We inspect marine drilling risers for their owners. Between wells, each joint's main bore has to be checked for wear and corrosion, and today someone pulls a gauge through by hand and misses most of the wall. Our yard crews need a tethered inspection crawler that travels up the bore under its own power and maps the whole wall with a laser. Our workshop will build ten a year for these crews.

Joints lie level on racks. Bores are wet, with rust scale and dried mud, and some walls are nearly black. The tether drags with up to 30 N. Two people carry, load and recover the crawler, and nobody enters the pipe. It plugs into our surface unit, which has the stop button and supplies 48 V and an RS-485 line.

The workshop is a jobbing machine shop. It can't pay for moulds or press tools at this volume, and one fitter assembles each unit.

| Need | Target or limit |
|---|---|
| Bore (21 inch riser) | 480 to 505 mm |
| Longest joint | 27.4 m |
| Gap between scan lines along the pipe | 2.5 mm at most |
| Gap between readings round the wall | 1 mm at most |
| Wall radius, single reading | within 0.05 mm |
| Output | 8 joints in a 12-hour shift |
| Ring-shaped steps at welds | up to 1 mm, either way |
| Length, ready to run | 1.7 m at most |
| Heaviest single lift | 25 kg |
| Supply | 48 V, 175 W continuous, short peaks allowed |
| Pull to haul out a dead unit | 700 N at most |
| Cost to build, parts and labour | €30,000 |

---

Time comes first. Eight joints in twelve hours leaves 90 minutes each. At 8 mm/s a 27.4 m joint takes 57 minutes, and the return at 160 mm/s takes 3. With 10 minutes for handling that is 70.

For the sensor, a camera that watches a ring of light would need about 505 / 0.05 = 10,000 pixels across, or heavy interpolation. One laser spot on a spinning bar needs only a cheap position-sensitive detector, and that serves the cost aim. At 250 rpm and 8 mm/s the turns lie 1.9 mm apart. At 12,500 readings a second, the readings lie 0.53 mm apart round a 505 mm bore.

**Keeping a heavy head on the centreline**

I could stand the scanner on the crawler's deck. But the pipe's axis lies 230 mm above the tracks' contact in a 480 bore and 243 mm in a 505, and every flake of scale under a track would tilt the reading. So the scanner centres itself on two sets of five wheeled arms, and a separate crawler pushes it. Driving the ten arm wheels instead would need ten small drives. A second crawler in front would add 580 mm and break the length limit.

Separately sprung arms would sag under the head. Here each set's arms are linked to one sliding ring, so they open together. Arms are 177 mm between pins and links 60. The wheels span 518 mm open and 438 mm at the slide's 21 mm stop.

The scanner weighs about 20 kg with its head overhung, so the front set carries about 123 N. On two lower wheels, 36° either side of the bottom, that is 123 / cos 36° = 152 N of wheel force. Wheel force is ring pull × 120/177 × tan(arm angle), and the arms stand at 43° in a 505 bore and 38° in a 480. The ring must therefore pull 240 N and 290 N, plus about 90 N for friction. Five springs of 2.7 N/mm give about 365 N and 460 N. The margin is thinnest in the big bore: 35 N, on a guessed friction that must be measured before release. If it tops 125 N, the springs must be stiffer.

With slide friction a set can press with about 290 N. If two wheels carry it all, each arm sees about 115 N square to it. At the knee, 117 mm from the wheel, two 6 by 10 mm cheeks with a 5 mm hole remain: 115 × 117 / 175 = 77 MPa. That is easy for 7075, which bears about 160 in fatigue.

For loading, a screw in each bulkhead pushes the ring out by 15 mm and holds the wheels on a 466 mm circle. It is backed off in the pipe's mouth.

**The spinning bar**

The head reaches 200 mm from the axis, which leaves 39 mm to the wall of a 480 bore. The receiver looks at the spot at 20°, and its image moves about 1.4 mm on a 3.5 mm detector over the working bores.

Bearing play would show up as wall loss. The beam runs 100 mm ahead of the front bearing, so play there grows 2.1 times over bearings 89.5 mm apart. I use a preloaded pair of 7006 angular contact bearings. The 8,192-count encoder sits on the spindle itself, so gear backlash doesn't enter the angle.

A 50 W gearmotor with 6:1 inside and 52:26 teeth outside turns at 3,000 rpm for 250 at the head. A 3 kg bar 0.4 m long has 0.04 kg m²; reaching 26 rad/s in 2 s takes 0.5 N m, and I allow 0.2 for the seal. The drive gives 0.7 N m, and 1.5 at peak. A slip ring feeds the head through the 12 mm spindle bore.

**Pushing over a weld**

A step of 1 mm meets a 22 mm wheel at 25°. The front arms lean forward, so the push also wedges them outward. With slide friction the wheels press with 287 N in a 505 bore, and the step takes 287 × 0.458 / (1 − 0.93 × 0.458) = 230 N. The tether adds 30.

A 15 kg crawler grips with only 75 N at a friction of 0.5. Two block magnets under a steel yoke in each track unit should add about 250 N a side, which makes 325 N of grip. Each track motor gives 6 N m on a 38.2 mm pitch radius, so the pair pushes 314 N, and 470 at peak. The cleats' ends are bevelled by 18°, the slope of the pipe's wall where they stand.

A link with free joints at both ends would fold sideways under push. A plunger therefore locks the bar straight for a run, and the far end keeps a ball joint. The hitch hangs 114 mm below the scanner's axis, which keeps the link within 4° of level over the whole range of bores. Pushing that low shifts about 45 N from the front wheels to the rear at a step; the rear set then carries some 117 N, still under the front's load.

**What ten a year allows**

Nearly everything is turned or milled from stock. Nose and tail tube are stainless 316, because the slides run on them wet. Slide sleeves are bronze, with bought PTFE-lined bushes and wipers. Body, bulkheads and hull are anodised 6061.

The track covers are the exception. Milling each deep, curved shell from a block some 560 mm long would waste most of the metal and many hours. I sand cast them in A356, with one pattern for both sides, and mill the seats and pads. The casting asks for 4 mm walls or more and one open core. The bumpers are printed in PA12, which needs no tool. Bearings, gearmotors, belts, encoder, converter and connectors are bought.

**Wires, building and service**

The tether's M16 plug fits none of the 24 V sockets. It also brings the RS-485 line. Its cord ties to two eyes on the hull lid, so the plug bears no pull. A converter in the hull makes 24 V, and the crawler board fuses each branch. One jumper crosses the tow link to a feed-through in the tail. O-rings close the body, hull and head, and a lipped seal closes the nose.

The spindle is built into the nose first, then gear, motor plate, encoder and board tray go on behind it. That unit slides into the body tube, and the rear end closes it. Posts with their springs, slides and arms follow, then hitch and head. Track units are built on one side plate, closed, covered and hung on the hull's dowels. In service, wheels come off with one clipped pin, belts are tensioned from below, and crawler and scanner part at one lever pin and one plug.

**Check against the brief**

- Bore: met. The wheels reach 518 mm and load at 466; the crawler's covers clear a 480 wall by about 6 mm.
- Scan lines and readings: met, at 1.9 mm and 0.53 mm.
- Radius within 0.05 mm: to be tested, on rusty and on black steel. Through a 3 mm lens stop I estimate 0.035 mm of noise on rusty steel and twice that on a black wall, where single readings would miss; averaging them in pairs would leave 1.06 mm between readings. So the stop is 5 mm wide and passes (5 / 3)² = 2.8 times the light. Noise falls with the root of that, to 0.021 mm on rusty steel and 0.07 / √2.8 = 0.042 on black. That leaves 0.008 for runout and calibration, so all errors must still be added up. The spot's image may blur from 0.2 mm to 0.33, for which the detector has room. Before the scanning head is released, it must be tried on black steel for noise and blur.
- Joint length and output: not shown, with far less to spare than the 9.3 hours for eight of the longest joints suggest. The beam starts some 1.4 m inside the mouth where the crawler is loaded, so that stretch needs a second run from the other end: fast through the pipe, slow over the last 1.4 m, and back. At 19 minutes each, 10 of them for handling, eight joints take 11.9 hours. But the handling is a guess and must be timed with a crew. At 300 rpm and 10 mm/s, lines 2 mm apart would save 11 minutes a joint.
- 1 mm steps: to be tested, since the grip hangs on the magnets' pull. On paper they need 260 N and the tracks' own drag, against 314 from the motors, 470 for a moment, and 325 of grip. That grip takes a friction of 0.5; below 0.4, as wet mud may give, the tracks slip, and larger wheels must cut the push. At 1.5 mm the same sum comes to about 400 N, and the tracks slip. That is the price of small wheels on stiff springs.
- Length: met, 1,485 mm with the link straight.
- Lift: met by estimate, about 20.3 kg for the scanner with its tow link and 15.4 for the crawler. That makes 35.7, so the whole is stated at 36 kg; 32 would be nearly 4 short.
- Supply: not shown. 3.6 A at 48 V is 173 W, but on a guessed converter loss: the rated load is 154 W at 24 V, so its data sheet must show at least 88%. Peaks reach 5.9 A.
- Hauling out: to be tested. The gears should run backward; if they lock, sliding tracks (325 N), a step (230) and the tether (30) come to 585 N, and over 700 on dry steel once friction tops 0.68. So the gearbox must be proved to run backward, or be changed for one that does.
- Cost: not costed; parts and hours must be added up before release. The single-spot sensor, the shared casting pattern, the printed bumpers and the bought drives serve it.

design.py (build123d, millimetres) builds the pieces and their assembly, and ends with product, the parts list, where each made piece names the folder of its shop programs. Part 1 of 4:

FILE: design.py
"""Laser bore scanner for drilling risers, pushed through the pipe by a two-track crawler."""
import functools
import math

from build123d import *


# ---- Screws and fits (ISO 261, ISO 273)
PITCH = {3: 0.5, 4: 0.7, 5: 0.8, 6: 1.0, 8: 1.25, 12: 1.0, 14: 1.0}
CLEAR = {3: 3.4, 4: 4.5, 5: 5.5, 6: 6.6, 8: 9.0}
CBORE = {3: 6.0, 4: 7.5, 5: 9.0, 6: 10.5}
CAP_HEAD = {3: (5.5, 3, 2.5), 4: (7, 4, 3), 5: (8.5, 5, 4), 6: (10, 6, 5)}  # across, high, key
BUTTON_HEAD = {3: (5.7, 1.65, 2), 4: (7.6, 2.2, 2.5), 5: (9.5, 2.75, 3), 8: (14, 4.4, 5)}
FLAT_HEAD = {3: (6.72, 1.86, 2), 4: (8.96, 2.48, 2.5), 5: (11.2, 3.1, 3)}
LEAD = 0.5  # lead-in chamfer
SLIP, RUN, PILOT_PLAY = 0.04, 0.08, 0.1  # on the diameter, off the shaft
SLIDE_PLAY = 0.12  # half of it is lost when the ring is pressed on the sleeve
METAL_PRESS, DOWEL_PRESS, BUSH_PRESS, WHEEL_PRESS, SLEEVE_PRESS = 0.01, 0.02, 0.04, 0.08, 0.09  # on the diameter
SPACER_PRESS, WIPER_PRESS, WIPER_LIP = 0.007, 0.6, 0.3  # on the diameter; the first is k5
CORNER_ANGLES = (45, 135, 225, 315)
SOCKET_THREAD, SOCKET_L, PLUG_L = 12, 8, 38  # M12 x 1 circular connectors, IEC 61076-2-101
TETHER_THREAD = 16  # M16 circular connector, IEC 61076-2-106: the 48 V plug fits no 24 V socket
SOCKET_FLANGE_T = 3
STUB_THREAD, STUB_PITCH, STUB_L, MOTOR_PLUG_L = 8, 1, 8, 31  # M8 x 1 circular connectors, IEC 61076-2-104
THROUGH_L = 20  # of the tail's feed-through, which takes a plug on each side
CORD, GLAND_W, GLAND_DEPTH = 1.5, 2, 1.15  # the thin O-rings, squeezed by 23%

# ---- Body; stations count from its middle outward
TUBE_D, BODY_BORE, BODY_HALF = 125, 115, 150
RING_D, RING_T = 162, 12
RIM_W, CONE_END, COLLAR_D = 8, 120, 128
FLANGE_SCREW_R = 73
SPIGOT_L, ORING_BORE, ORING_CORD, ORING_AT, ORING_W = 8, 112, 2, -4, 2.8
BULKHEAD_HOLE, BULKHEAD_DISH, DISH_FLOOR = 48, 80, -2
NOSE_D, NOSE_ROOT, NOSE_END = 75, 157, 272
NOSE_SCREW_R, GLAND_AT = 32.5, 2.4
NOSE_L = NOSE_END - NOSE_ROOT

# ---- Centralisers
LEGS = 5
PIVOT_R, ROOT_AT, SPREAD, TRAVEL = 121, 158, 83.5, 21
ARM_L, ARM_W, ARM_T, ARM_GAP = 177, 35, 10, 23
ARM_WINDOWS, WINDOW_R = ((-10, 20), (32, 75), (94, 149), (158, 190)), 3.2
LINK_L, LINK_T, LINK_W = 60, 9, 22.6
PIN_D, PIN_HEAD, PIN_HEAD_T, PIN_TAIL = 5, 8, 1.5, 1.9
CLIP_GROOVE, CLIP_T = 3.2, 0.6  # DIN 6799
BUSH_D, BUSH_L, BUSH_PROUD = 7, 10, 0.1  # the bushes stand proud, and take the side thrust
WHEEL_D, WHEEL_W, WHEEL_EDGE = 22, 22, 1
WHEEL_CROWN = 150  # the tread's radius across; it is under the pipe's, so that the wheel bears in its middle
WHEEL_BEARING, WHEEL_BORE = (8, 16, 5), 14  # 688
SPACER_FLANGE_D, SPACER_FLANGE_T, SPACER_GAP = 10, 1, 0.6  # the gap between a wheel's two spacers lets both bearings seat
WHEEL_SEAT_AT = LINK_W / 2 - SPACER_FLANGE_T - WHEEL_BEARING[2]
BORE_LEAD, LINK_EDGE, FORK_LEAD = 0.3, 0.4, 1  # lead-ins of the pivots' holes, the links' ends, and forks and tongues
POST_T, POST_SEAT_R, POST_NECK_R, POST_TOP_R = 12, 78, 112, 128
FOOT_R, FOOT_T, FOOT_POCKET, FOOT_CORNER = 56, 5.5, 3.5, 4.5
FOOT_SCREW_R, FOOT_SCREW_Y, FOOT_THREAD_L = 63, 10, 5.7
SPRING_R, SPRING_D, SPRING_WIRE, SPRING_HOLE, SPRING_SLOT = 94, 13, 1.8, 14, (18, 9, 4)
# Each spring gives 2.7 N/mm: five pull 367 N in a 505 bore and 465 N in a 480 bore, where the front's weight takes 240 and 290 N, and lining and wipers 90 N
SPRING_COILS, SPRING_FREE, SPRING_SINK = 24, 56, 5  # the coils that work; three more at each end are screwed on a plug
SPRING_PLUG_L, SPRING_PLUG_T = 5.4, 1.5
SPRING_AT = POST_T / 2 - SPRING_SINK + SPRING_PLUG_T
SPRING_L = SPREAD - 2 * SPRING_AT
SLEEVE_D, SLEEVE_NECK, SLEEVE_PROUD = 100, 89, 1
SLIDE_BUSH, WIPER = (NOSE_D, 80, 12), (NOSE_D - WIPER_LIP, 82, 3)
WIPER_RIM, WIPER_RIM_D = 1, SLIDE_BUSH[1] + 2 * BORE_LEAD  # it shuts the wiper's groove, and lets the bush pass
SLIDE_BUSH_AT = WIPER_RIM + WIPER[2]
SLEEVE_RELIEF, SLEEVE_WEB, SLEEVE_WEB_T = 93, 77, 2.5
STOP_AT, STOP_SEAT_R, STOP_SEAT_D, STOP_BUSH, STOP_BUSH_L, STOP_THREAD_L = 205, 37, 10, 8, 3, 6.2
STOP_HOLE, STOP_PLUG_L = 10, 3
FOLD_R, FOLD_ANGLE, FOLD_THREAD, FOLD_CLEAR, FOLD_L = 72, 252, 8, 11.5, 110  # the screws that fold the arms, low on the far side
FOLD_HEAD_D, FOLD_KEY, FOLD_TRAVEL = 11, 4, 15  # that travel folds the wheels to a circle of 466
FOLD_RELIEF_D, FOLD_RELIEF_L = 6.2, 2.5  # the thread's run-out under the head
ARM_ANGLE = math.degrees(math.acos(SPREAD / 2 / LINK_L))
SLEEVE_AT = BODY_HALF + RING_T
SLIDE_RING_AT = ROOT_AT + SPREAD - POST_T / 2 + FOOT_T - FOOT_POCKET
FOLD_SHANK = SLIDE_RING_AT - BODY_HALF + FOLD_TRAVEL
SLEEVE_L = SLIDE_RING_AT - SLEEVE_AT
SLEEVE_END = SLEEVE_L + RING_T + SLEEVE_PROUD
RELIEF_FROM, RELIEF_TO = STOP_AT - SLEEVE_AT - TRAVEL - CAP_HEAD[5][0] / 2, SLEEVE_END - SLIDE_BUSH_AT - SLIDE_BUSH[2] - SLEEVE_WEB_T
WHEEL_R = PIVOT_R + ARM_L * math.sin(math.radians(ARM_ANGLE))
STANCE = math.pi / LEGS
WHEEL_EDGE_R = WHEEL_D / 2 - WHEEL_CROWN + math.sqrt((WHEEL_CROWN - WHEEL_EDGE) ** 2 - (WHEEL_W / 2 - WHEEL_EDGE) ** 2)  # to the centre of the edge's rounding
AXIS_Z = (WHEEL_R + WHEEL_EDGE_R) * math.cos(STANCE) + (WHEEL_W / 2 - WHEEL_EDGE) * math.sin(STANCE) + WHEEL_EDGE

# ---- Spindle and its drive
SPINDLE_BEARING, NOSE_SHOULDER, WAVE_SPRING = (30, 55, 13), 262, (48.5, 54.5, 2.5)  # 7006, a matched pair, back to back
FRONT_BEARING_AT = NOSE_SHOULDER - WAVE_SPRING[2] - SPINDLE_BEARING[2]
SPACER_L = FRONT_BEARING_AT - NOSE_ROOT - SPINDLE_BEARING[2]  # both spacers are ground together, alike within 0.003, so that the pair keeps its preload
INNER_SPACER, OUTER_SPACER = (SPINDLE_BEARING[0] + 0.2, SPINDLE_BEARING[0] + 6), (SPINDLE_BEARING[1] - 6, SPINDLE_BEARING[1] - 0.2)  # bore, outside
SEAL = (35, 50, 7)  # DIN 3760
LOCKNUT = (30, 45, 7)  # KM6, M30 x 1.5
THREAD_PITCH, RELIEF_D = 1.5, 27.5
SPINDLE_TAIL, SPINDLE_END, CABLE_BORE, SPINDLE_GLAND_AT = 94, 279, 12, 275.5
GEAR_SEAT_D, ENCODER_SEAT_D = 25, 20
MODULE, GEAR_TEETH, PINION_TEETH, BACKLASH = 1, 52, 26, 0.08
GEAR_AT, GEAR_HUB_L, GEAR_FACE, GEAR_HUB_D, PINION_HUB_D, FLAT_DEPTH, FLAT_W = 122, 9, 10, 38, 18, 0.5, 8
MOTOR_R = MODULE * (GEAR_TEETH + PINION_TEETH) / 2
MOTOR_D, MOTOR_L, MOTOR_SHAFT, MOTOR_SHAFT_L, MOTOR_PILOT, MOTOR_SCREW_R = 32, 118, 6, 25, 20, 13
PLATE_AT, PLATE_D, PLATE_T, PLATE_HOLE = 114, 114, 6, 27
PILLAR_L, PILLAR_R, PILLAR_ANGLES, PILLAR_THREAD_L = 22, 47, (60, 180, 300), 8
PLATE_DOWEL, PLATE_DOWEL_L, PLATE_DOWEL_ANGLES = 5, 36, (120, 240)
ENCODER_AT, ENCODER_D, ENCODER_W, ENCODER_HUB_D, ENCODER_HUB_L = 104, 36, 8, 30, 5
READER_R, READER_H, READER_SCREW_Y = 25, 10, 8
TRAY_T, TRAY_W, TRAY_TOP, TRAY_DROP, TRAY_L, TRAY_BEND_R = 3, 80, 19, 33, 150, 4
TRAY_AT = PLATE_AT - PILLAR_L
TRAY_CABLE_HOLE, GROMMET_D = (-2, -30), 8
TRAY_ROTOR_HOLE = CABLE_BORE + 3
TRAY_SCREWS = [(x, y) for x in (10, -14) for y in (-33, 33)]
SLIP_RING_D, SLIP_RING_L, SLIP_FLANGE_D, SLIP_FLANGE_T, SLIP_SCREW_R, SLIP_ROTOR_D, SLIP_ROTOR_L = 22, 32, 44, 2.5, 17.5, 7.8, 9
HOSE, HOSE_AT, HOSE_ROOM, HOSE_ROOM_L = (6.4, 12.7, 28), 91, 15, 16  # it turns the slip ring's rotor, and is free for 12 mm between its ends
BOARD_T, BOARD_CORNER, BOARD_HOLE, BOARD_INSET, BOARD_THREAD_L = 1.6, 2, 3.2, 5, 5.2
BOARD_POST_D, BOARD_POST_L = 4.2, 6
BODY_BOARD, BODY_BOARD_AT = (100, 70), -3

# ---- Hub and head; the head's x runs along the bar, y forward from its rear edge
HUB_AT, HUB_END = 272.5, 309.5
HUB_WEB, HUB_ROOM, HUB_SCREW_R, HUB_GLAND_D, DOWEL_D, DOWEL_L = 6, 42, 12, 46.5, 3, 10
ADAPTER_D, ADAPTER_AT, HEAD_AT = 68, 301, 312
ADAPTER_SCREW_R, ADAPTER_SCREW_ANGLES, ADAPTER_SINK = 28, (65, 115, 245, 295), 6
ADAPTER_DOWEL_R, HEAD_DOWEL_L = 28, 20
HEAD_PILOT, HEAD_PILOT_L, PILOT_GLAND_AT, HEAD_HOLE, HEAD_SCREW_X = 18, 6, 3.2, 13, 16
HEAD_SOCKET_THREAD, HEAD_WASHER = 14, (5.1, 9, 1)
COIL_R, COIL_PITCH, COIL_TURNS = 4, 29, 5  # the head's lead is coiled in the spindle, and draws out by 35
HEAD_TURN = -32.5
HEAD_R, HEAD_T, HEAD_REAR, HEAD_FRONT, HEAD_CORNER, HEAD_EDGE = 200, 38, 12, 100, 16, 3
SADDLE_X, SADDLE_RUN, SADDLE_BLEND = 91, 16, 8
COVER_T, HOUSING_END = 8, 168
HEAD_MID = (HEAD_REAR + HEAD_FRONT) / 2
PARTING = HEAD_T / 2 - COVER_T
SKIN, ROOM, ROOM_CORNER = 3.5, (304, 65), 6
HEAD_SEAL = (ROOM[0] + 5, ROOM[1] + 5, ROOM_CORNER + 2.5)  # length, width and corner of its middle line
GROOVES, GROOVE_PITCH, GROOVE_BALL, GROOVE_DEPTH, GROOVE_END = 7, 11, 6, 0.3, 156
SCREW_INSET = 4.5
COVER_SCREWS = [(s * x, y) for s in (-1, 1) for x, y in ((55, HEAD_FRONT - SCREW_INSET), (164, HEAD_FRONT - SCREW_INSET), (164, HEAD_REAR + SCREW_INSET),
                                                       (104, HEAD_REAR + SCREW_INSET), (89, SCREW_INSET), (30, SCREW_INSET))]
COVER_SCREW_SINK, BLOCK_SCREW_SINK = 2.5, 5.5
BLOCK_AT, BLOCK_W, BLOCK_CORNER = 160, 64, 4
BLOCK_L = HEAD_R - BLOCK_AT
BLOCK_SCREWS = [(x, y) for x in (7, 20.5, 34) for y in (-25, 25)]
LASER_Y, LASER_D, LASER_L, RECEIVER_D, STANDOFF, VIEW_ANGLE = -15, 9, 26, 12, 46, 20
RECEIVER_Y = LASER_Y + STANDOFF * math.tan(math.radians(VIEW_ANGLE))
WINDOW_RIM, WINDOW_T, LASER_WINDOW_SINK, RECEIVER_WINDOW_SINK = 2, 2, 3, 6
LASER_BACK, FILTER_BACK, LENS_BACK, DETECTOR_BACK = 34, 8.5, 14.5, 35.8  # from the block's face
PURGE_X, PURGE_THREAD_L, PURGE_L = 27.2, 8, 25.3
LENS_R, LENS_T, APERTURE, APERTURE_T = 7.75, 4, 5, 1  # f/3, for the light that a black wall needs: the spot's image stays under 0.35 across while it moves 1.5
DETECTOR_D, DETECTOR_L, DETECTOR_FLAT, KEY_PIN_L, LASER_WAY, DETECTOR_WAY = 10, 4, 4, 16, 7.5, 9
PORT_SEAL, PORT_SEAL_SEAT = (10, 14.6, 10), 14  # the optics' leads pass from block to housing through these
PORT_SHOULDER, PORT_SEAL_SINK, PORT_LEAD, PORT_LEAD_ANGLE = 6.5, 4, 1.2, 30  # each stands on a shoulder in the housing, and the block's seat opens to 15.4 for it
HEAD_BOARD, HEAD_BOARD_X, BOSS_D, BOSS_H = (110, 56), 75, 7, 4.5
WEIGHT, WEIGHT_X, WEIGHT_SCREW_Y = (16, 36, 6), -138, 11
BALANCE_HOLE, BALANCE_HOLE_L, BALANCE_HOLE_Y = 12, 36, 10

# ---- Crawler; its x counts from the drive axle
CRAWLER_X, CRAWLER_Y, TRACK_Y, AXLE_Z, WHEELBASE = -885, 65, 54, 45, 330
TRACK_W, CLEAT_H, CLEAT_W, CLEAT_PITCH = 50, 4, 14, 30
RIB_W, RIB_H, RIB_GROOVE = 8, 6, 8.6  # the belt's guide rib, and its groove in idler and rollers
SHOULDER_W, SHOULDER_ANGLE = 9, 18  # the cleats' ends lie flat on the pipe's wall
BELT_PITCH, SPROCKET_TEETH, SPROCKET_D, TOOTH_H, SPROCKET_W, SPROCKET_HUB_L = 10, 24, 74.6, 2.5, 10.8, 0.5  # T10, DIN 7721
PITCH_R = BELT_PITCH * SPROCKET_TEETH / math.tau
IDLER_D, IDLER_W = SPROCKET_D - 2 * TOOTH_H, 48
TRACK_BEARING, BEARING_FLANGE = (12, 24, 6), (26.5, 1.5)  # F6901
TRACK_SEAT = TRACK_BEARING[1] - METAL_PRESS
IDLER_SHIM = (TRACK_BEARING[0], 16, 0.8)  # between inner ring and side plate: it locates the idler sideways
KEY_W, KEY_L, KEY_SINK, KEYWAY_TO = 4, 45, 2.5, 7.8  # DIN 6885
SIDE_Y, SIDE_T, SIDE_LOW, SIDE_HIGH, SIDE_PAST, SIDE_CORNER = 26.5, 8, 13, 83, 24, 20
SIDE_OUT = SIDE_Y + SIDE_T
TENSION_ANGLE, TENSION_SEAT, TENSION_SLACK, TENSION_TRAVEL = 45, 24, 8, 2  # the idler's slot and its screw point down and ahead, out under the cover's rim
CABLE_WINDOW = (198, 36, 14)  # the motor's lead and its plug pass it
ROLLERS_X, ROLLER_D, ROLLER_W, ROLLER_BORE, ROLLER_AXLE, ROLLER_PEG = (50, 100, 150), 26, 52, 8.2, 8, 6
ROLLER_Z = AXLE_Z - IDLER_D / 2 + ROLLER_D / 2
HYPOID_Z, GEARBOX_D, GEARBOX_W, OUTPUT_D, MOTOR_FLANGE, FLANGE_T, TRACK_MOTOR_END = 12, 48, 26, 20, 36, 6, 160
MOUNT_X, MOUNT_T, MOUNT_H, MOUNT_SCREW, MOUNT_SIDE_Z, FRAME_THREAD_L = 46, 16, 36, 14.5, 8, 9.1
BALLAST_X, BALLAST, BALLAST_HUMP, BALLAST_SCREW_X = 228, (120, 2 * SIDE_Y, 10), (40, 10), 28
# Two magnets of opposite poles and their steel yoke make a horseshoe, whose field closes through the pipe's wall and leaves under 50 mT at the motor's tail.
# It pulls about 250 N through the belt: with the crawler's weight the tracks grip with 330 N at a friction of 0.5
MAGNET, MAGNET_Z, MAGNET_X = (50, 50, 25), 16, 31
BALLAST_Z = MAGNET_Z + MAGNET[2] + BALLAST[2] / 2
SHOE_GAP, SHOE_PLAY, SHOE_RAMP, SHOE_RAMP_ANGLE, SHOE_SCREW_Y, SHOE_SINK, SHOE_THREAD_L = 0.5, 0.1, 8, 30, 14, 8, 10  # its sole stands that gap over the belt's teeth
SHOE_Z = AXLE_Z - IDLER_D / 2 + SHOE_GAP
SHOE_GROOVE_DEPTH = RIB_H - TOOTH_H + 2 * SHOE_PLAY
SHOE = (BALLAST[0], BALLAST[1] - 2 * SHOE_PLAY, MAGNET_Z + MAGNET[2] - SHOE_Z)
MOTOR_Z = AXLE_Z + HYPOID_Z
HOOD_REAR, HOOD_HALF, HOOD_TOP, CREASE_Z, HOOD_LEAN, HOOD_FULL = -135, 46, 107, 66, 3, 3.6
HOOD_NOSE = ((310, HOOD_HALF, HOOD_TOP), (325, 45.7, 106.7), (342, 44.3, 105), (360, 41.4, 101), (378, 35.2, 95), (394, 27.7, 88), (408, 20, 81), (418, 13, 75.5),
             (424, 7, 71))  # x, half width, top
HOOD_RIM = ((HOOD_REAR, 33), (-45, 28), (-5, 17), (362, 17), (424, 52))
HOOD_WALL, HOOD_BACK_T, HOOD_PAD_D, HOOD_PAD_Y = 4, 8, 14, SIDE_OUT + PILOT_PLAY
HOOD_SCREWS, HOOD_BOSS_Y, HOOD_BOSS_D = [(x, z) for x in (40, 180) for z in (28, 74)], 47, 11
SKID_AT, SKID_YAW, SKID_RISE, SKID, SKID_HOLES, SKID_HOLE_D, SKID_PITCH, SKID_SCREW = (390, 29, 42.5), 25, 27, (60, 12, 1.5), 6, 4, 7.5, 26
PORT_AT, PORT_D = (403, 68), 11
CROWN_SLOT_X, CROWN_SLOT, CROWN_SLOT_DEPTH = -102, (44, 20), 8
BUMPER_T, BUMPER_LOW, BUMPER_TOP, BUMPER_CORNER = 22, 66, 112, 8
BACK_LOW = 62
BUMPER_SCREW_Y, BUMPER_SCREW_Z, BUMPER_WEB = 20, 84, 8
LUGS_X, LUG, LUG_SEAT_Z, LUG_EDGE = (-58, 238), (34, 23, 15), 105, 1
LUG_SCREW_X, LUG_SCREW_Z, LUG_SINK, LUG_BOSS_Z, LUG_THREAD_L = 10.5, 113.5, 5, 95, 8.2
LUG_BOSS_W, LUG_DOWEL, LUG_DOWEL_L = 16, 4, 12
MOTOR_SOCKET_Y, TETHER_Z = 22, 9.5  # the tether socket's hexagon stays under the lid's joint, however it stops
HULL_REAR, HULL_FRONT, HULL_W, HULL_Z, HULL_H, LID_T = -83, 305, 76, 107.5, 20, 3
HULL_END, HULL_ROOM_W, HULL_FLOOR, HULL_DECK, TONGUE_W, TONGUE_END = 8, 48, 3, 8, 40, 385
HULL_L, HULL_X = HULL_FRONT - HULL_REAR, (HULL_FRONT + HULL_REAR) / 2
LID_Z = HULL_Z + HULL_H
LID_SEAL = (HULL_L - 10, HULL_W - 16, 8)  # length, width and corner of its middle line
LID_SCREWS = [(x, s * (HULL_W / 2 - 4)) for x in (-180, -108, -36, 36, 108, 180) for s in (-1, 1)]
CRAWLER_BOARD, CRAWLER_BOARD_X, BOARD_BAY = (150, 54), 135, (166, 56)
PEG_WAY = 34  # between the board's pads the floor stays low, for its headers' pegs and pins
BRICK, BRICK_BASE_T, BRICK_X, BRICK_SCREW_X, JUMPER_X = (70, 30, 10), 2, 15, 31, 278
EYE_D, EYE_REACH, EYE_R, EYE_ANGLE = 8, 10, 9, 45
TOW_HEAD_END, TOW_HEAD_W, TOW_HEAD_H = 415, 60, 30
TOW_HEAD_SCREWS = ((314, 5), (339, 5), (368, 8))  # x, thread
CLEVIS_X, CLEVIS_W, CLEVIS_H, CLEVIS_Z, CLEVIS_PIN_X, CLEVIS_TIP = 402, 44, 34, 122.5, 483, 15
CLEVIS_SCREW_X, CLEVIS_SCREW_Z = 409, 8

# ---- Hitch plate and tow link
HITCH_AT, HITCH_T, COLLAR_T, HITCH_COLLAR_D, HITCH_W, HITCH_DROP, HITCH_CORNER = 285, 12, 24, 104, 92, 124, 20
TAIL_BORE, TAIL_RELIEF, TAIL_RELIEFS = 55, 68, ((14, 38), (58, 119))
TAIL_PILOT, HITCH_ROOM, HITCH_SINK, SEAL_WASHER = 5, 50, 7, (4.1, 7, 1)
HITCH_THREAD, HITCH_THREAD_L = 6, 11
TAIL_L = HITCH_AT + TAIL_PILOT - NOSE_ROOT
TOW_PIN_D, TOW_CLIP_GROOVE, TOW_CLIP_T = 8, 6, 0.7
CROSS_L, CROSS_W, CROSS_H, BAR_W, BAR_T = 22, 20, 22, 16, 12
LOCK_R, LOCK_PIN, LOCK_THREAD, LOCK_PITCH, LOCK_STROKE, CROSS_SLOT_AT = 20, 6, 10, 1, 6.5, 8
CHEEK_T = (CROSS_H - BAR_T - 0.4) / 2
FORK_W, FORK_H, FORK_GAP, FORK_BASE, FORK_DEPTH, FORK_SCREW = 36, 30, 20.4, 10, 15, 8
ROD_END_D, ROD_END_T, ROD_END_L, BALL_D = 26, 9, 42, 18  # M8; its ball tilts by 26 degrees
# In the pipe the crawler stands on its cleats' outer ends. The link then lies level in the middle bore, and within 4 degrees of it from 480 to 505; on a floor it hangs down
MIDDLE_BORE, TOW_TILT = 493, 20
FORK_DROP = round(math.sqrt((MIDDLE_BORE / 2) ** 2 - (TRACK_Y + TRACK_W / 2 - SHOULDER_W) ** 2) - CLEVIS_Z)
TAIL_PIN_AT = HITCH_AT + HITCH_T + FORK_BASE + FORK_DEPTH
TOW_AHEAD, TOW_FALL = -TAIL_PIN_AT - CRAWLER_X - CLEVIS_PIN_X, CLEVIS_Z - AXIS_Z + FORK_DROP
TOW_RUN, TOW_PITCH = math.hypot(TOW_AHEAD, TOW_FALL) - CROSS_L, math.degrees(math.atan2(TOW_FALL, TOW_AHEAD))
TOW_L, TOW_YAW = math.hypot(TOW_RUN, CRAWLER_Y), math.degrees(math.atan2(CRAWLER_Y, TOW_RUN))
BAR_L = 61

# ---- Where the boards' plugs stand
CRAWLER_PLUGS = {"supply": (-62, -5), "tether": (-62, 10), "right motor": (-40, -16), "left motor": (-40, 16), "jumper": (62, 0)}
BODY_PLUGS = {"jumper": (-44, 0), "motor": (-33, 19.5), "encoder": (33, 19), "slip ring": (44, -4)}
HEAD_PLUGS = {"slip ring": (-48, 0), "laser": (48, -11), "detector": (48, 7)}
PEG_D, PEG_AHEAD, PEG_ASIDE = 3, 4.32, 2.35  # of the Micro-Fit headers

ON_BASE = (Align.CENTER, Align.CENTER, Align.MIN)
UNDER_TOP = (Align.CENTER, Align.CENTER, Align.MAX)
FROM_END = (Align.MIN, Align.CENTER, Align.CENTER)
LEG_ANGLES = [360 / LEGS * k for k in range(LEGS)]


# ---- Sketches and features that many pieces use
def half_section(*corners):
    """The half section of a turned piece about Z, from corners (diameter, z) or (diameter, z, chamfer)."""
    points, spots = [], [Vector(c[0] / 2, c[1]) for c in corners]
    for k, (corner, spot) in enumerate(zip(corners, spots)):
        sides = (spots[k - 1], spots[(k + 1) % len(spots)])
        points += [spot + (side - spot).normalized() * corner[2] for side in sides] if len(corner) > 2 else [spot]
    return Plane.XZ * Face(Wire.make_polygon(points))


def ring_section(bore, outside, length, edge=LEAD):
    return half_section((bore, 0, edge), (outside, 0, edge), (outside, length, edge), (bore, length, edge))


def facing(point, way):
    """A place at the point, with its z along the way."""
    return Plane(point, z_dir=way).location


def polar(radius, angles, z=0):
    return [(radius * math.cos(math.radians(a)), radius * math.sin(math.radians(a)), z) for a in angles]


def board_holes(size, x=0, y=0):
    return [(x + a * (size[0] / 2 - BOARD_INSET), y + b * (size[1] / 2 - BOARD_INSET)) for a in (-1, 1) for b in (-1, 1)]


def drilled(d, depth):
    """A hole down from each current place."""
    Cylinder(d / 2, depth, align=UNDER_TOP, mode=Mode.SUBTRACT)


def pointed(d, depth):
    """The same, with the point of a 118 degree drill."""
    drilled(d, depth)
    with Locations((0, 0, -depth)):
        Cone(0, d / 2, d / 2 / math.tan(math.radians(118 / 2)), align=UNDER_TOP, mode=Mode.SUBTRACT)


def tapped(size, depth):
    """A blind thread down from each current place, with its core hole two pitches deeper."""
    drilled(size, depth)
    drilled(size - PITCH[size], depth + 2 * PITCH[size])


def reamed(d, depth):
    """A blind dowel hole down from each current place, with its pilot a little deeper."""
    drilled(d, depth)
    drilled(round(d - 0.2, 1), depth + 1)


def countersunk(size, depth):
    CounterSinkHole(CLEAR[size] / 2, FLAT_HEAD[size][0] / 2, depth, 90)


def sunk(size, sink, depth):
    drilled(CBORE[size], sink)
    drilled(CLEAR[size], depth)


def hex_socket(z, key, depth):
    with BuildSketch(Plane.XY.offset(z)) as socket:
        RegularPolygon(key / 2, 6, major_radius=False)
    extrude(socket.sketch, -depth, mode=Mode.SUBTRACT)


def lead_in(d, size=LEAD, angle=45):
    Cone(d / 2, d / 2 + size * math.tan(math.radians(angle)), size, align=UNDER_TOP, mode=Mode.SUBTRACT)


def pivot_leads(d, half, *spots):
    """Lead-ins at both ends of the holes that run along y through these spots (x, z)."""
    with Locations([facing((x, side * half, z), (0, side, 0)) for x, z in spots for side in (-1, 1)]):
        lead_in(d, BORE_LEAD)


def gland(z, bore=NOSE_D, play=SLIDE_PLAY):
    """The corners of an O-ring's groove in a shaft that stands in that bore."""
    outside, floor = bore - play, bore - 2 * GLAND_DEPTH
    return [(outside, z - GLAND_W / 2), (floor, z - GLAND_W / 2), (floor, z + GLAND_W / 2), (outside, z + GLAND_W / 2)]


def face_gland(size, x, y, z):
    """An O-ring's groove round a room, in the face at z."""
    with BuildSketch(Plane.XY.offset(z)) as groove:
        with Locations((x, y)):
            for side, mode in ((1, Mode.ADD), (-1, Mode.SUBTRACT)):
                RectangleRounded(size[0] + side * GLAND_W, size[1] + side * GLAND_W, size[2] + side * GLAND_W / 2, mode=mode)
    extrude(groove.sketch, -GLAND_DEPTH, mode=Mode.SUBTRACT)


def post_seats(z):
    """Five flats on a ring's rim, each with the pocket for a post's foot in the face at z."""
    with PolarLocations(POST_SEAT_R, LEGS):
        Box(RING_T, RING_D / 2, 4 * RING_T, align=FROM_END, mode=Mode.SUBTRACT)
    with BuildSketch(Plane.XY.offset(z)) as pockets:
        with PolarLocations(FOOT_R - 0.2, LEGS):
            RectangleRounded(40, ARM_W + 0.1, FOOT_CORNER, align=(Align.MIN, Align.CENTER))
    extrude(pockets.sketch, -FOOT_POCKET, mode=Mode.SUBTRACT)
    with Locations([Rot(0, 0, a) * Pos(FOOT_SCREW_R, y, z - FOOT_POCKET) for a in LEG_ANGLES for y in (-FOOT_SCREW_Y, FOOT_SCREW_Y)]):
        tapped(4, FOOT_THREAD_L)


def gear_outline(teeth):
    """Involute teeth of 20 degrees, with one on +x."""
    pitch_r, pressure = MODULE * teeth / 2, math.radians(20)
    base_r, root_r, tip_r = pitch_r * math.cos(pressure), pitch_r - 1.25 * MODULE, pitch_r + MODULE
    involute = lambda a: math.tan(a) - a
    half = lambda r: (math.pi * MODULE / 2 - BACKLASH) / 2 / pitch_r + involute(pressure) - involute(math.acos(min(base_r / r, 1)))
    foot_r = root_r + 0.3 * MODULE
    radii = [foot_r + (tip_r - foot_r) * k / 4 for k in range(5)]
    spot = lambda r, a: Vector(r * math.cos(a), r * math.sin(a))
    edges, heel = [], half(foot_r) + 0.2 * MODULE / root_r
    for k in range(teeth):
        mid, step = math.tau * k / teeth, math.tau / teeth
        rising, falling = [spot(r, mid - half(r)) for r in radii], [spot(r, mid + half(r)) for r in radii[::-1]]
        edges += [Edge.make_line(spot(root_r, mid - heel), rising[0]), Edge.make_spline(rising),
                  Edge.make_three_point_arc(rising[-1], spot(tip_r, mid), falling[0]), Edge.make_spline(falling),
                  Edge.make_line(falling[-1], spot(root_r, mid + heel)), Edge.make_line(spot(root_r, mid + heel), spot(root_r, mid + step - heel))]
    return Face(Wire(edges))


# ---- Body
def make_body_tube():
    rim = BODY_HALF - RIM_W
    end = [(TUBE_D, CONE_END), (COLLAR_D, CONE_END), (RING_D, rim), (RING_D, BODY_HALF, LEAD), (BODY_BORE, BODY_HALF, 1)]
    with BuildPart() as tube:
        revolve(half_section(*end, *[(d, -z, *edge) for d, z, *edge in end[::-1]]), Axis.Z)
        with Locations([Rot(turn, 0, 0) * Pos(spot) for turn in (0, 180) for spot in polar(FLANGE_SCREW_R, LEG_ANGLES, BODY_HALF)]):
            drilled(5, BODY_HALF - CONE_END)
        with Locations([facing(spot, (0, 0, end)) for end in (1, -1) for spot in polar(FOLD_R, [FOLD_ANGLE], end * BODY_HALF)]):
            drilled(FOLD_CLEAR, BODY_HALF - CONE_END)
    return tube.part


def make_bulkhead():
    """The inner ring plate: it shuts the body, and carries the nose and the arms' posts."""
    spigot, seat = BODY_BORE - PILOT_PLAY, NOSE_ROOT - BODY_HALF
    low, high = ORING_AT - ORING_W / 2, ORING_AT + ORING_W / 2
    with BuildPart() as bulkhead:
        revolve(half_section((BULKHEAD_HOLE, DISH_FLOOR, LEAD), (BULKHEAD_DISH, DISH_FLOOR), (BULKHEAD_DISH, -SPIGOT_L, LEAD), (spigot, -SPIGOT_L, 1),
                             (spigot, low), (ORING_BORE, low), (ORING_BORE, high), (spigot, high), (spigot, 0), (RING_D, 0, LEAD),
                             (RING_D, RING_T, LEAD), (NOSE_D, RING_T, LEAD), (NOSE_D, seat), (BULKHEAD_HOLE, seat, LEAD)), Axis.Z)
        post_seats(RING_T)
        with Locations(polar(FLANGE_SCREW_R, LEG_ANGLES, RING_T)):
            drilled(CLEAR[5], RING_T)
        with Locations(polar(NOSE_SCREW_R, [a + 180 for a in LEG_ANGLES])):
            Hole(CLEAR[4] / 2)
        with Locations([facing(spot, (0, 0, -1)) for spot in polar(PILLAR_R, PILLAR_ANGLES, -SPIGOT_L)]):
            tapped(4, PILLAR_THREAD_L)
        with Locations([facing(spot, (0, 0, -1)) for spot in polar(PILLAR_R, PLATE_DOWEL_ANGLES, -SPIGOT_L)]):
            reamed(PLATE_DOWEL - DOWEL_PRESS, PLATE_AT + PLATE_DOWEL_L - BODY_HALF + SPIGOT_L)
        with Locations(polar(FOLD_R, [FOLD_ANGLE])):
            Hole(FOLD_THREAD / 2)
    return bulkhead.part


def nose_holes():
    """What the nose and the tail tube share: five threads in the root, and the seat of the slide's stop. All are blind, to keep the water out."""
    with Locations([facing(spot, (0, 0, -1)) for spot in polar(NOSE_SCREW_R, [a + 180 for a in LEG_ANGLES])]):
        tapped(4, 9)
    with Locations(facing((-NOSE_D / 2, 0, STOP_AT - NOSE_ROOT), (-1, 0, 0))):
        drilled(STOP_SEAT_D, NOSE_D / 2 - STOP_SEAT_R)
        tapped(5, NOSE_D / 2 - STOP_SEAT_R + STOP_THREAD_L)


def make_nose():
    """The spindle's housing; the front slide runs on its outside."""
    outside, bore, shoulder = NOSE_D - SLIDE_PLAY, SPINDLE_BEARING[1], NOSE_SHOULDER - NOSE_ROOT
    with BuildPart() as nose:
        revolve(half_section((bore, 0, LEAD), (outside, 0, LEAD), *gland(GLAND_AT), (outside, NOSE_L, LEAD), (SEAL[1], NOSE_L, LEAD), (SEAL[1], NOSE_L - SEAL[2]),
                             (BULKHEAD_HOLE, NOSE_L - SEAL[2]), (BULKHEAD_HOLE, shoulder), (bore, shoulder)), Axis.Z)
        nose_holes()
    return nose.part


def make_tail_tube():
    """The rear slide runs on it."""
    outside = NOSE_D - SLIDE_PLAY
    reliefs = [corner for start, end in TAIL_RELIEFS[::-1] for corner in ((TAIL_BORE, end), (TAIL_RELIEF, end), (TAIL_RELIEF, start), (TAIL_BORE, start))]
    with BuildPart() as tail:
        revolve(half_section((TAIL_BORE, 0, LEAD), (outside, 0, LEAD), *gland(GLAND_AT), *gland(TAIL_L - GLAND_AT), (outside, TAIL_L, LEAD),
                             (TAIL_BORE, TAIL_L, LEAD), *reliefs), Axis.Z)
        nose_holes()
        with Locations(polar(NOSE_SCREW_R, LEG_ANGLES, TAIL_L)):
            tapped(4, 10)
    return tail.part


def make_hitch_plate():
    """It caps the tail tube, and reaches down to the height that the crawler's clevis has in the pipe."""
    with BuildPart() as plate:
        with BuildSketch() as outline:
            Circle(HITCH_COLLAR_D / 2)
            Rectangle(HITCH_DROP, HITCH_W, align=(Align.MAX, Align.CENTER))
            fillet(outline.vertices().group_by(Axis.X)[0], HITCH_CORNER)
            fillet([v for v in outline.vertices() if -HITCH_COLLAR_D / 2 < v.X < 0], HITCH_CORNER)
        extrude(amount=HITCH_T)
        Cylinder(HITCH_COLLAR_D / 2, COLLAR_T, align=ON_BASE)
        with Locations(facing((0, 0, 0), (0, 0, -1))):
            drilled(NOSE_D, TAIL_PILOT)
            lead_in(NOSE_D)
            drilled(HITCH_ROOM, COLLAR_T - SOCKET_L)
            drilled(SOCKET_THREAD, COLLAR_T)
        with Locations(polar(NOSE_SCREW_R, LEG_ANGLES, COLLAR_T)):
            sunk(4, HITCH_SINK, COLLAR_T)
        with Locations([(-FORK_DROP, y) for y in (-FORK_SCREW, FORK_SCREW)]):
            Hole(CLEAR[6] / 2)
    return plate.part


# ---- Centraliser
def make_slide_sleeve():
    """Each end takes a lined bush, and a wiper in a closed groove. The stop screw's head stands in the relief between them, free all round, so that only the links clock the slide."""
    neck = SLEEVE_NECK + SLEEVE_PRESS
    seats = [(WIPER_RIM_D, 0, BORE_LEAD), (WIPER_RIM_D, WIPER_RIM), (WIPER[1], WIPER_RIM), (WIPER[1], SLIDE_BUSH_AT), (SLIDE_BUSH[1], SLIDE_BUSH_AT, BORE_LEAD),
             (SLIDE_BUSH[1], SLIDE_BUSH_AT + SLIDE_BUSH[2]), (SLEEVE_WEB, SLIDE_BUSH_AT + SLIDE_BUSH[2])]
    with BuildPart() as sleeve:
        revolve(half_section((SLEEVE_D, 0, LEAD), (SLEEVE_D, SLEEVE_L, LEAD), (neck, SLEEVE_L), (neck, SLEEVE_END, LEAD), *[(d, SLEEVE_END - z, *edge) for d, z, *edge in seats],
                             (SLEEVE_WEB, RELIEF_TO), (SLEEVE_RELIEF, RELIEF_TO), (SLEEVE_RELIEF, RELIEF_FROM), (SLEEVE_WEB, RELIEF_FROM), *seats[::-1]), Axis.Z)
        with Locations(facing((-SLEEVE_D / 2, 0, STOP_AT - SLEEVE_AT), (-1, 0, 0))):
            drilled(STOP_HOLE, SLEEVE_D / 4)  # the stop screw goes in through it
    return sleeve.part


def make_slide_ring():
    with BuildPart() as ring:
        revolve(ring_section(SLEEVE_NECK, RING_D, RING_T), Axis.Z)
        post_seats(RING_T)
    return ring.part


def make_fold_screw():
    """Its tip, on z = 0, pushes the slide ring until its head seats on the bulkhead; a hexagon key turns it from the body's side."""
    run_out = FOLD_SHANK - FOLD_RELIEF_L
    with BuildPart() as screw:
        revolve(half_section((0, 0), (FOLD_THREAD, 0, 1), (FOLD_THREAD, run_out), (FOLD_RELIEF_D, run_out), (FOLD_RELIEF_D, FOLD_SHANK), (FOLD_HEAD_D, FOLD_SHANK),
                             (FOLD_HEAD_D, FOLD_L, 1), (0, FOLD_L)), Axis.Z)
        with Locations((0, 0, FOLD_L)):
            drilled(FOLD_KEY, FOLD_KEY + 2)
        hex_socket(FOLD_L, FOLD_KEY + 0.1, FOLD_KEY)
    return screw.part


def post_blank(top):
    """What both posts share, about the pivot: the bar, its half-lapped foot, and the spring's seat with the slot for its screw's head behind it."""
    foot, seat, spring = FOOT_R - PIVOT_R, POST_SEAT_R - PIVOT_R, SPRING_R - PIVOT_R
    with BuildSketch(Plane.XY.offset(-POST_T / 2)) as plan:
        with Locations((foot, 0)):
            Rectangle(top - foot, ARM_W, align=(Align.MIN, Align.CENTER))
        fillet(plan.vertices().group_by(Axis.X)[0], FOOT_CORNER)
    extrude(plan.sketch, POST_T)
    with Locations((seat, 0, POST_T / 2 - FOOT_T)):
        Box(seat - foot, ARM_W, POST_T, align=(Align.MAX, Align.CENTER, Align.MAX), mode=Mode.SUBTRACT)
    with Locations([(FOOT_SCREW_R - PIVOT_R, y, POST_T / 2) for y in (-FOOT_SCREW_Y, FOOT_SCREW_Y)]):
        countersunk(4, POST_T)
    with Locations((spring, 0, POST_T / 2)):
        drilled(SPRING_HOLE, SPRING_SINK)
        drilled(CLEAR[4], POST_T)
    with BuildSketch(Plane.XY.offset(-POST_T / 2)) as slot:
        with Locations((spring, 0)):
            SlotOverall(*SPRING_SLOT[:2])
    extrude(slot.sketch, SPRING_SLOT[2], mode=Mode.SUBTRACT)


def make_arm_post():
    neck, shoulder = POST_NECK_R - PIVOT_R, (ARM_W - LINK_W) / 2
    with BuildPart() as post:
        post_blank(POST_T / 2)
        with BuildSketch(Plane.XY.offset(-POST_T / 2)):
            with Locations([(neck + 15, s * (LINK_W / 2 + shoulder)) for s in (-1, 1)]):
                RectangleRounded(30, 2 * shoulder, WINDOW_R)
        extrude(amount=POST_T, mode=Mode.SUBTRACT)
        chamfer(post.edges().filter_by(Axis.Z).group_by(Axis.X)[-1], FORK_LEAD)
        with BuildSketch(Plane.XZ):
            Rectangle(POST_T, POST_T, align=(Align.MIN, Align.CENTER))
            Circle(POST_T / 2, mode=Mode.SUBTRACT)
        extrude(amount=ARM_W, both=True, mode=Mode.SUBTRACT)
        with Locations((FLANGE_SCREW_R - PIVOT_R, 0, POST_T / 2)):
            countersunk(5, POST_T)
        with Locations(facing((0, 0, 0), (0, 1, 0))):
            Hole(BUSH_D / 2)
        pivot_leads(BUSH_D, LINK_W / 2, (0, 0))
    return post.part


def make_link_post():
    with BuildPart() as post:
        post_blank(POST_TOP_R - PIVOT_R)
        with BuildSketch(Plane.XY.offset(-POST_T / 2)):
            with Locations((POST_NECK_R - PIVOT_R, 0)):
                RectangleRounded(30, ARM_GAP, WINDOW_R, align=(Align.MIN, Align.CENTER))
        extrude(amount=POST_T, mode=Mode.SUBTRACT)
        chamfer(post.edges().filter_by(Axis.Z).group_by(Axis.X)[-1].sort_by(Axis.Y)[1:3], FORK_LEAD)
        with Locations(facing((0, 0, 0), (0, 1, 0))):
            Hole(PIN_D / 2)
        pivot_leads(PIN_D, ARM_W / 2, (0, 0))
    return post.part


def make_arm():
    with BuildPart() as arm:
        with BuildSketch(Plane.XZ):
            with Locations((ARM_L / 2, 0)):
                SlotCenterToCenter(ARM_L, ARM_T)
            with Locations((0, 0), (LINK_L, 0), (ARM_L, 0)):
                Circle(PIN_D / 2, mode=Mode.SUBTRACT)
        extrude(amount=ARM_W / 2, both=True)
        with BuildSketch():
            for start, end in ARM_WINDOWS:
                with Locations(((start + end) / 2, 0)):
                    RectangleRounded(end - start, ARM_GAP, WINDOW_R)
        extrude(amount=ARM_T, both=True, mode=Mode.SUBTRACT)
        pivot_leads(PIN_D, ARM_W / 2, (0, 0), (LINK_L, 0), (ARM_L, 0))
    return arm.part


def make_link():
    with BuildPart() as link:
        with BuildSketch():
            with Locations((LINK_L / 2, 0)):
                SlotCenterToCenter(LINK_L, LINK_T)
            with Locations((0, 0), (LINK_L, 0)):
                Circle(BUSH_D / 2, mode=Mode.SUBTRACT)
        extrude(amount=LINK_W / 2, both=True)
        chamfer([edge for face in link.faces().filter_by(Axis.Z) for edge in face.outer_wire().edges()], LINK_EDGE)
        with Locations([facing((x, 0, side * LINK_W / 2), (0, 0, side)) for x in (0, LINK_L) for side in (-1, 1)]):
            lead_in(BUSH_D, BORE_LEAD)
    return link.part


def make_wheel():
    half, seat = WHEEL_W / 2, WHEEL_BEARING[1] - WHEEL_PRESS
    rim = WHEEL_D / 2 - WHEEL_CROWN + math.sqrt(WHEEL_CROWN ** 2 - half ** 2)
    with BuildPart() as wheel:
        with BuildSketch(Plane.XZ) as section:
            with BuildLine():
                Polyline((rim, half), (0, half), (0, -half), (rim, -half))
                ThreePointArc((rim, -half), (WHEEL_D / 2, 0), (rim, half))
            make_face()
            fillet(section.vertices().group_by(Axis.X)[-1], WHEEL_EDGE)
        revolve(axis=Axis.Z)
        Hole(WHEEL_BORE / 2)
        with Locations([facing((0, 0, side * half), (0, 0, side)) for side in (-1, 1)]):
            drilled(seat, half - WHEEL_SEAT_AT)
            lead_in(seat)
    return wheel.part


def make_wheel_spacer():
    """It is pressed into a loose bearing up to its flange. A wheel's two guide the pin, and keep the wheel clear of its fork."""
    shank, tip, end = WHEEL_BEARING[0] + SPACER_PRESS, SPACER_GAP / 2, LINK_W / 2
    with BuildPart() as spacer:
        revolve(half_section((PIN_D, tip, BORE_LEAD), (shank, tip, BORE_LEAD), (shank, end - SPACER_FLANGE_T), (SPACER_FLANGE_D, end - SPACER_FLANGE_T), (SPACER_FLANGE_D, end, LEAD),
                             (PIN_D, end, BORE_LEAD)), Axis.Z)
    return spacer.part


def headed_pin(d, grip, groove, clip, head, head_t):
    """The section of a pin with its head on z = 0 and a groove for an E-clip just past its grip."""
    start, end = -grip - 0.1, -grip - 0.15 - clip
    return half_section((0, head_t), (head, head_t, 0.3), (head, 0), (d, 0), (d, start), (groove, start), (groove, end), (d, end), (d, -grip - PIN_TAIL, 0.3),
                        (0, -grip - PIN_TAIL))


def make_pivot_pin():
    with BuildPart() as pin:
        revolve(headed_pin(PIN_D - SLIP, ARM_W, CLIP_GROOVE, CLIP_T, PIN_HEAD, PIN_HEAD_T), Axis.Z)
    return pin.part

def make_spring():
    with BuildPart() as spring:
        Cylinder(SPRING_D / 2, SPRING_L, align=ON_BASE)
        Hole(SPRING_D / 2 - SPRING_WIRE)
    return spring.part


# ---- Spindle and its drive
def make_spindle():
    """About its own tail end. The seal's land is hardened and plunge ground."""
    z = lambda station: station - SPINDLE_TAIL
    seat, shoulder, end = SPINDLE_BEARING[0], z(FRONT_BEARING_AT + SPINDLE_BEARING[2]), z(SPINDLE_END)
    thread, relief, gear = z(NOSE_ROOT - LOCKNUT[2] - 1), z(NOSE_ROOT), z(GEAR_AT + GEAR_HUB_L + GEAR_FACE)
    encoder, gear_d = z(ENCODER_AT + ENCODER_W), GEAR_SEAT_D - SLIP / 2
    with BuildPart() as spindle:
        revolve(half_section((CABLE_BORE, HOSE_ROOM_L, 1), (HOSE_ROOM, HOSE_ROOM_L), (HOSE_ROOM, 0, LEAD), (ENCODER_SEAT_D - SLIP, 0, LEAD),
                             (ENCODER_SEAT_D - SLIP, encoder), (gear_d, encoder, LEAD), (gear_d, gear),
                             (RELIEF_D, gear), (RELIEF_D, thread), (seat, thread + (seat - RELIEF_D) / 2), (seat, relief - 1), (RELIEF_D, relief - 1), (RELIEF_D, relief + 2),
                             (seat, relief + 2),
                             (seat, shoulder), (SEAL[0] - SLIP / 2, shoulder), *gland(z(SPINDLE_GLAND_AT), SEAL[0], SLIP / 2), (SEAL[0] - SLIP / 2, end, 1), (CABLE_BORE, end, LEAD)), Axis.Z)
        with Locations((0, gear_d / 2 - FLAT_DEPTH, z(GEAR_AT + GEAR_HUB_L / 2))):
            Box(GEAR_SEAT_D, 2, FLAT_W, align=(Align.CENTER, Align.MIN, Align.CENTER), mode=Mode.SUBTRACT)
        with Locations(polar(HUB_SCREW_R, CORNER_ANGLES, end)):
            tapped(4, 8)
        with Locations((HUB_SCREW_R, 0, end)):
            reamed(DOWEL_D - DOWEL_PRESS, DOWEL_L / 2 + 1)
    return spindle.part


def make_inner_spacer():
    with BuildPart() as spacer:
        revolve(ring_section(*INNER_SPACER, SPACER_L), Axis.Z)
    return spacer.part


def make_outer_spacer():
    with BuildPart() as spacer:
        revolve(ring_section(*OUTER_SPACER, SPACER_L), Axis.Z)
    return spacer.part


def spur_gear(teeth, bore, hub):
    """A gear with its hub on z = 0, and a set screw toward +y."""
    length = GEAR_HUB_L + GEAR_FACE
    with BuildPart() as gear:
        revolve(half_section((0, 0), (hub, 0, LEAD), (hub, GEAR_HUB_L), (0, GEAR_HUB_L)), Axis.Z)
        extrude(Pos(0, 0, GEAR_HUB_L) * gear_outline(teeth), GEAR_FACE, dir=(0, 0, 1))
        Hole(bore / 2)
        with Locations((0, 0, length), facing((0, 0, 0), (0, 0, -1))):
            lead_in(bore)
        with Locations(facing((0, hub / 2, GEAR_HUB_L / 2), (0, 1, 0))):
            drilled(4, hub / 2)
    return gear.part


def make_spindle_gear():
    return spur_gear(GEAR_TEETH, GEAR_SEAT_D, GEAR_HUB_D)


def make_pinion():
    return spur_gear(PINION_TEETH, MOTOR_SHAFT, PINION_HUB_D)


MOTOR_SCREWS = [(MOTOR_R + x, y) for x, y, _ in polar(MOTOR_SCREW_R, CORNER_ANGLES)]
READER_SCREWS = [(-READER_R, y) for y in (-READER_SCREW_Y, READER_SCREW_Y)]
SLIP_SCREWS = [spot[:2] for spot in polar(SLIP_SCREW_R, PILLAR_ANGLES)]
TRAY_POSTS = [(y, z) for z, y in board_holes(BODY_BOARD, BODY_BOARD_AT - TRAY_AT)]


def make_motor_plate():
    """Two dowels from the bulkhead set it on the spindle's axis, and with it the gears' mesh and the encoder's gap."""
    with BuildPart() as plate:
        Cylinder(PLATE_D / 2, PLATE_T, align=ON_BASE)
        Hole(PLATE_HOLE / 2)
        with Locations((MOTOR_R, 0)):
            Hole(MOTOR_PILOT / 2)
        with Locations([(*spot, PLATE_T) for spot in MOTOR_SCREWS]):
            Hole(CLEAR[3] / 2)
        with Locations(polar(PILLAR_R, PILLAR_ANGLES)):
            Hole(CLEAR[4] / 2)
        with Locations(polar(PILLAR_R, PLATE_DOWEL_ANGLES, PLATE_T)):
            Hole(PLATE_DOWEL / 2)
            lead_in(PLATE_DOWEL)
        with Locations(TRAY_SCREWS):
            Hole(4 / 2)
        with Locations(READER_SCREWS):
            Hole(3 / 2)
    return plate.part


def make_board_tray():
    """One bent sheet: its upright carries the slip ring, its shelf the body's board."""
    with BuildPart() as tray:
        with BuildSketch(Plane.XZ) as side:
            Polygon((TRAY_TOP, 0), (-TRAY_DROP, 0), (-TRAY_DROP, -TRAY_L), (TRAY_T - TRAY_DROP, -TRAY_L), (TRAY_T - TRAY_DROP, -TRAY_T), (TRAY_TOP, -TRAY_T), align=None)
            fillet(side.vertices().sort_by_distance((TRAY_T - TRAY_DROP, -TRAY_T, 0))[0], TRAY_BEND_R)
            fillet(side.vertices().sort_by_distance((-TRAY_DROP, 0, 0))[0], TRAY_BEND_R + TRAY_T)
        extrude(amount=TRAY_W / 2, both=True)
        drilled(TRAY_ROTOR_HOLE, TRAY_T)
        with Locations(TRAY_CABLE_HOLE):
            drilled(GROMMET_D, TRAY_T)
        with Locations(TRAY_SCREWS):
            drilled(CLEAR[4], TRAY_T)
        with Locations(SLIP_SCREWS):
            drilled(3, TRAY_T)
        with Locations([facing((-TRAY_DROP, y, z), (-1, 0, 0)) for y, z in TRAY_POSTS]):
            drilled(BOARD_POST_D, TRAY_T)
    return tray.part


def bare_board(size, *pegs):
    with BuildPart() as board:
        with BuildSketch():
            RectangleRounded(*size, BOARD_CORNER)
            with Locations(board_holes(size)):
                Circle(BOARD_HOLE / 2, mode=Mode.SUBTRACT)
            for peg in pegs:
                with Locations(peg):
                    Circle(PEG_D / 2, mode=Mode.SUBTRACT)
        extrude(amount=BOARD_T)
    return board.part


def make_body_board():
    return bare_board(BODY_BOARD)


def make_head_board():
    return bare_board(HEAD_BOARD)


def make_crawler_board():
    mouths = ((CRAWLER_PLUGS["supply"], -1), (CRAWLER_PLUGS["jumper"], 1))
    return bare_board(CRAWLER_BOARD, *[(x + way * PEG_AHEAD, y + side * PEG_ASIDE) for (x, y), way in mouths for side in (-1, 1)])


# ---- Hub and head
def make_hub():
    pilot, mouth, end = SPINDLE_END - HUB_AT, ADAPTER_AT - HUB_AT, HUB_END - HUB_AT
    web = pilot + HUB_WEB
    with BuildPart() as hub:
        revolve(half_section((SEAL[0], 0, LEAD), (NOSE_D - SLIDE_PLAY, 0, LEAD), (NOSE_D - SLIDE_PLAY, end, LEAD), (ADAPTER_D, end, LEAD), (ADAPTER_D, mouth), (HUB_ROOM, mouth, LEAD),
                             (HUB_ROOM, web), (CABLE_BORE, web, LEAD), (CABLE_BORE, pilot), (SEAL[0], pilot)), Axis.Z)
        with BuildSketch(Plane.XY.offset(mouth)):  # the groove of the adapter's O-ring
            Circle((HUB_GLAND_D + GLAND_W) / 2)
            Circle((HUB_GLAND_D - GLAND_W) / 2, mode=Mode.SUBTRACT)
        extrude(amount=-GLAND_DEPTH, mode=Mode.SUBTRACT)
        with Locations(polar(HUB_SCREW_R, CORNER_ANGLES)):
            Hole(CLEAR[4] / 2)
        with Locations((HUB_SCREW_R, 0)):
            Hole(DOWEL_D / 2)
        with Locations(polar(ADAPTER_SCREW_R, ADAPTER_SCREW_ANGLES, mouth)):
            tapped(5, 9)
        with Locations((ADAPTER_DOWEL_R, 0, mouth)):
            reamed(DOWEL_D, DOWEL_L / 2 + 1)
    return hub.part


def make_head_adapter():
    face, pilot = HEAD_AT - ADAPTER_AT, HEAD_PILOT - SLIP
    with BuildPart() as adapter:
        revolve(half_section((HEAD_HOLE, 0), (ADAPTER_D - SLIP, 0, LEAD), (ADAPTER_D - SLIP, face, LEAD), (pilot, face), *gland(face + PILOT_GLAND_AT, HEAD_PILOT, SLIP),
                             (pilot, face + HEAD_PILOT_L, LEAD), (HEAD_HOLE, face + HEAD_PILOT_L)), Axis.Z)
        with Locations(facing((0, 0, 0), (0, 0, -1))):
            drilled(HEAD_SOCKET_THREAD, SOCKET_L + 2)
        with Locations(polar(ADAPTER_SCREW_R, ADAPTER_SCREW_ANGLES, face)):
            sunk(5, ADAPTER_SINK, face)
        with Locations((-HEAD_SCREW_X, 0), (HEAD_SCREW_X, 0)):
            Hole(CLEAR[5] / 2)
        with Locations((ADAPTER_DOWEL_R, 0)):
            Hole((DOWEL_D - DOWEL_PRESS) / 2)
    return adapter.part


def head_outline():
    half = [(SADDLE_X, 0), (SADDLE_X + SADDLE_RUN, HEAD_REAR), (HEAD_R - HEAD_CORNER, HEAD_REAR), (HEAD_R, HEAD_REAR + HEAD_CORNER), (HEAD_R, HEAD_FRONT - HEAD_CORNER),
            (HEAD_R - HEAD_CORNER, HEAD_FRONT)]
    with BuildSketch() as outline:
        Polygon(*half, *[(-x, y) for x, y in half[::-1]], align=None)
        fillet([v for v in outline.vertices() if abs(abs(v.X) - SADDLE_X - SADDLE_RUN) < 0.1], SADDLE_BLEND)
    return outline.sketch


GROOVE_YS = [HEAD_MID + GROOVE_PITCH * (k - GROOVES // 2) for k in range(GROOVES)]
HEAD_BLOCK_SCREWS = [(s * (BLOCK_AT + x), HEAD_MID + y) for s in (1, -1) for x, y in BLOCK_SCREWS]
HEAD_BOARD_SCREWS = board_holes(HEAD_BOARD, HEAD_BOARD_X, HEAD_MID)
WEIGHT_SCREWS = [(WEIGHT_X, HEAD_MID + y) for y in (-WEIGHT_SCREW_Y, WEIGHT_SCREW_Y)]
BOSS_Z = SKIN + BOSS_H - HEAD_T / 2
LEAD_PORTS = [facing((0, y, 0), (1, 0, 0)) for y in (LASER_Y, -LASER_Y)]


def grooves(z, side):
    """Shallow flutes along the face at z, which looks up (1) or down (-1)."""
    ball = GROOVE_BALL / 2
    with BuildPart() as flute:
        with BuildSketch():
            SlotCenterToCenter(2 * GROOVE_END, GROOVE_BALL)
            split(bisect_by=Plane.XZ)
        revolve(axis=Axis.X)
    with Locations([Pos(0, y, z + side * (ball - GROOVE_DEPTH)) for y in GROOVE_YS]):
        add(flute.part, mode=Mode.SUBTRACT)


def make_head_housing():
    floor = SKIN - HEAD_T / 2
    with BuildPart() as housing:
        extrude(Pos(0, 0, -HEAD_T / 2) * head_outline(), HEAD_T / 2 + PARTING)
        chamfer(housing.faces().sort_by(Axis.Z)[0].edges(), HEAD_EDGE)
        with BuildSketch(Plane.XY.offset(floor)):
            with Locations((0, HEAD_MID)):
                RectangleRounded(*ROOM, ROOM_CORNER)
        extrude(amount=HEAD_T, mode=Mode.SUBTRACT)
        with BuildSketch(Plane.XY.offset(-PARTING)):
            with Locations([(s * (BLOCK_AT + BLOCK_L), HEAD_MID) for s in (-1, 1)]):
                RectangleRounded(2 * BLOCK_L, BLOCK_W + 0.1, BLOCK_CORNER)
            with Locations([(s * (HOUSING_END + BLOCK_L), HEAD_MID) for s in (-1, 1)]):
                Rectangle(2 * BLOCK_L, 2 * HEAD_FRONT)
        extrude(amount=HEAD_T, mode=Mode.SUBTRACT)
        face_gland(HEAD_SEAL, 0, HEAD_MID, PARTING)
        with Locations([Pos(BLOCK_AT, HEAD_MID) * port for port in LEAD_PORTS]):
            drilled(PORT_SEAL[0], BLOCK_AT - ROOM[0] / 2 + 1)
            drilled(PORT_SEAL_SEAT, PORT_SHOULDER)
            lead_in(PORT_SEAL_SEAT)
        with Locations([(*spot, floor) for spot in HEAD_BOARD_SCREWS + WEIGHT_SCREWS]):
            Cylinder(BOSS_D / 2, BOSS_H, align=ON_BASE)
        with Locations([(*spot, BOSS_Z) for spot in HEAD_BOARD_SCREWS + WEIGHT_SCREWS]):
            tapped(3, BOARD_THREAD_L)
        with Locations([(*spot, PARTING) for spot in COVER_SCREWS]):
            tapped(3, 7.5)
        with Locations(HEAD_BLOCK_SCREWS):
            Hole(3 / 2)
        with Locations(facing((0, 0, 0), (0, -1, 0))):
            drilled(HEAD_PILOT, HEAD_PILOT_L + 0.5)
            lead_in(HEAD_PILOT)
            drilled(HEAD_HOLE, HEAD_MID)
        with Locations([facing((x, 0, 0), (0, -1, 0)) for x in (-HEAD_SCREW_X, HEAD_SCREW_X)]):
            tapped(5, 11)
        with Locations(facing((-ADAPTER_DOWEL_R, 0, 0), (0, -1, 0))):
            reamed(DOWEL_D, DOWEL_L / 2 + 1)
        grooves(-HEAD_T / 2, -1)
    return housing.part
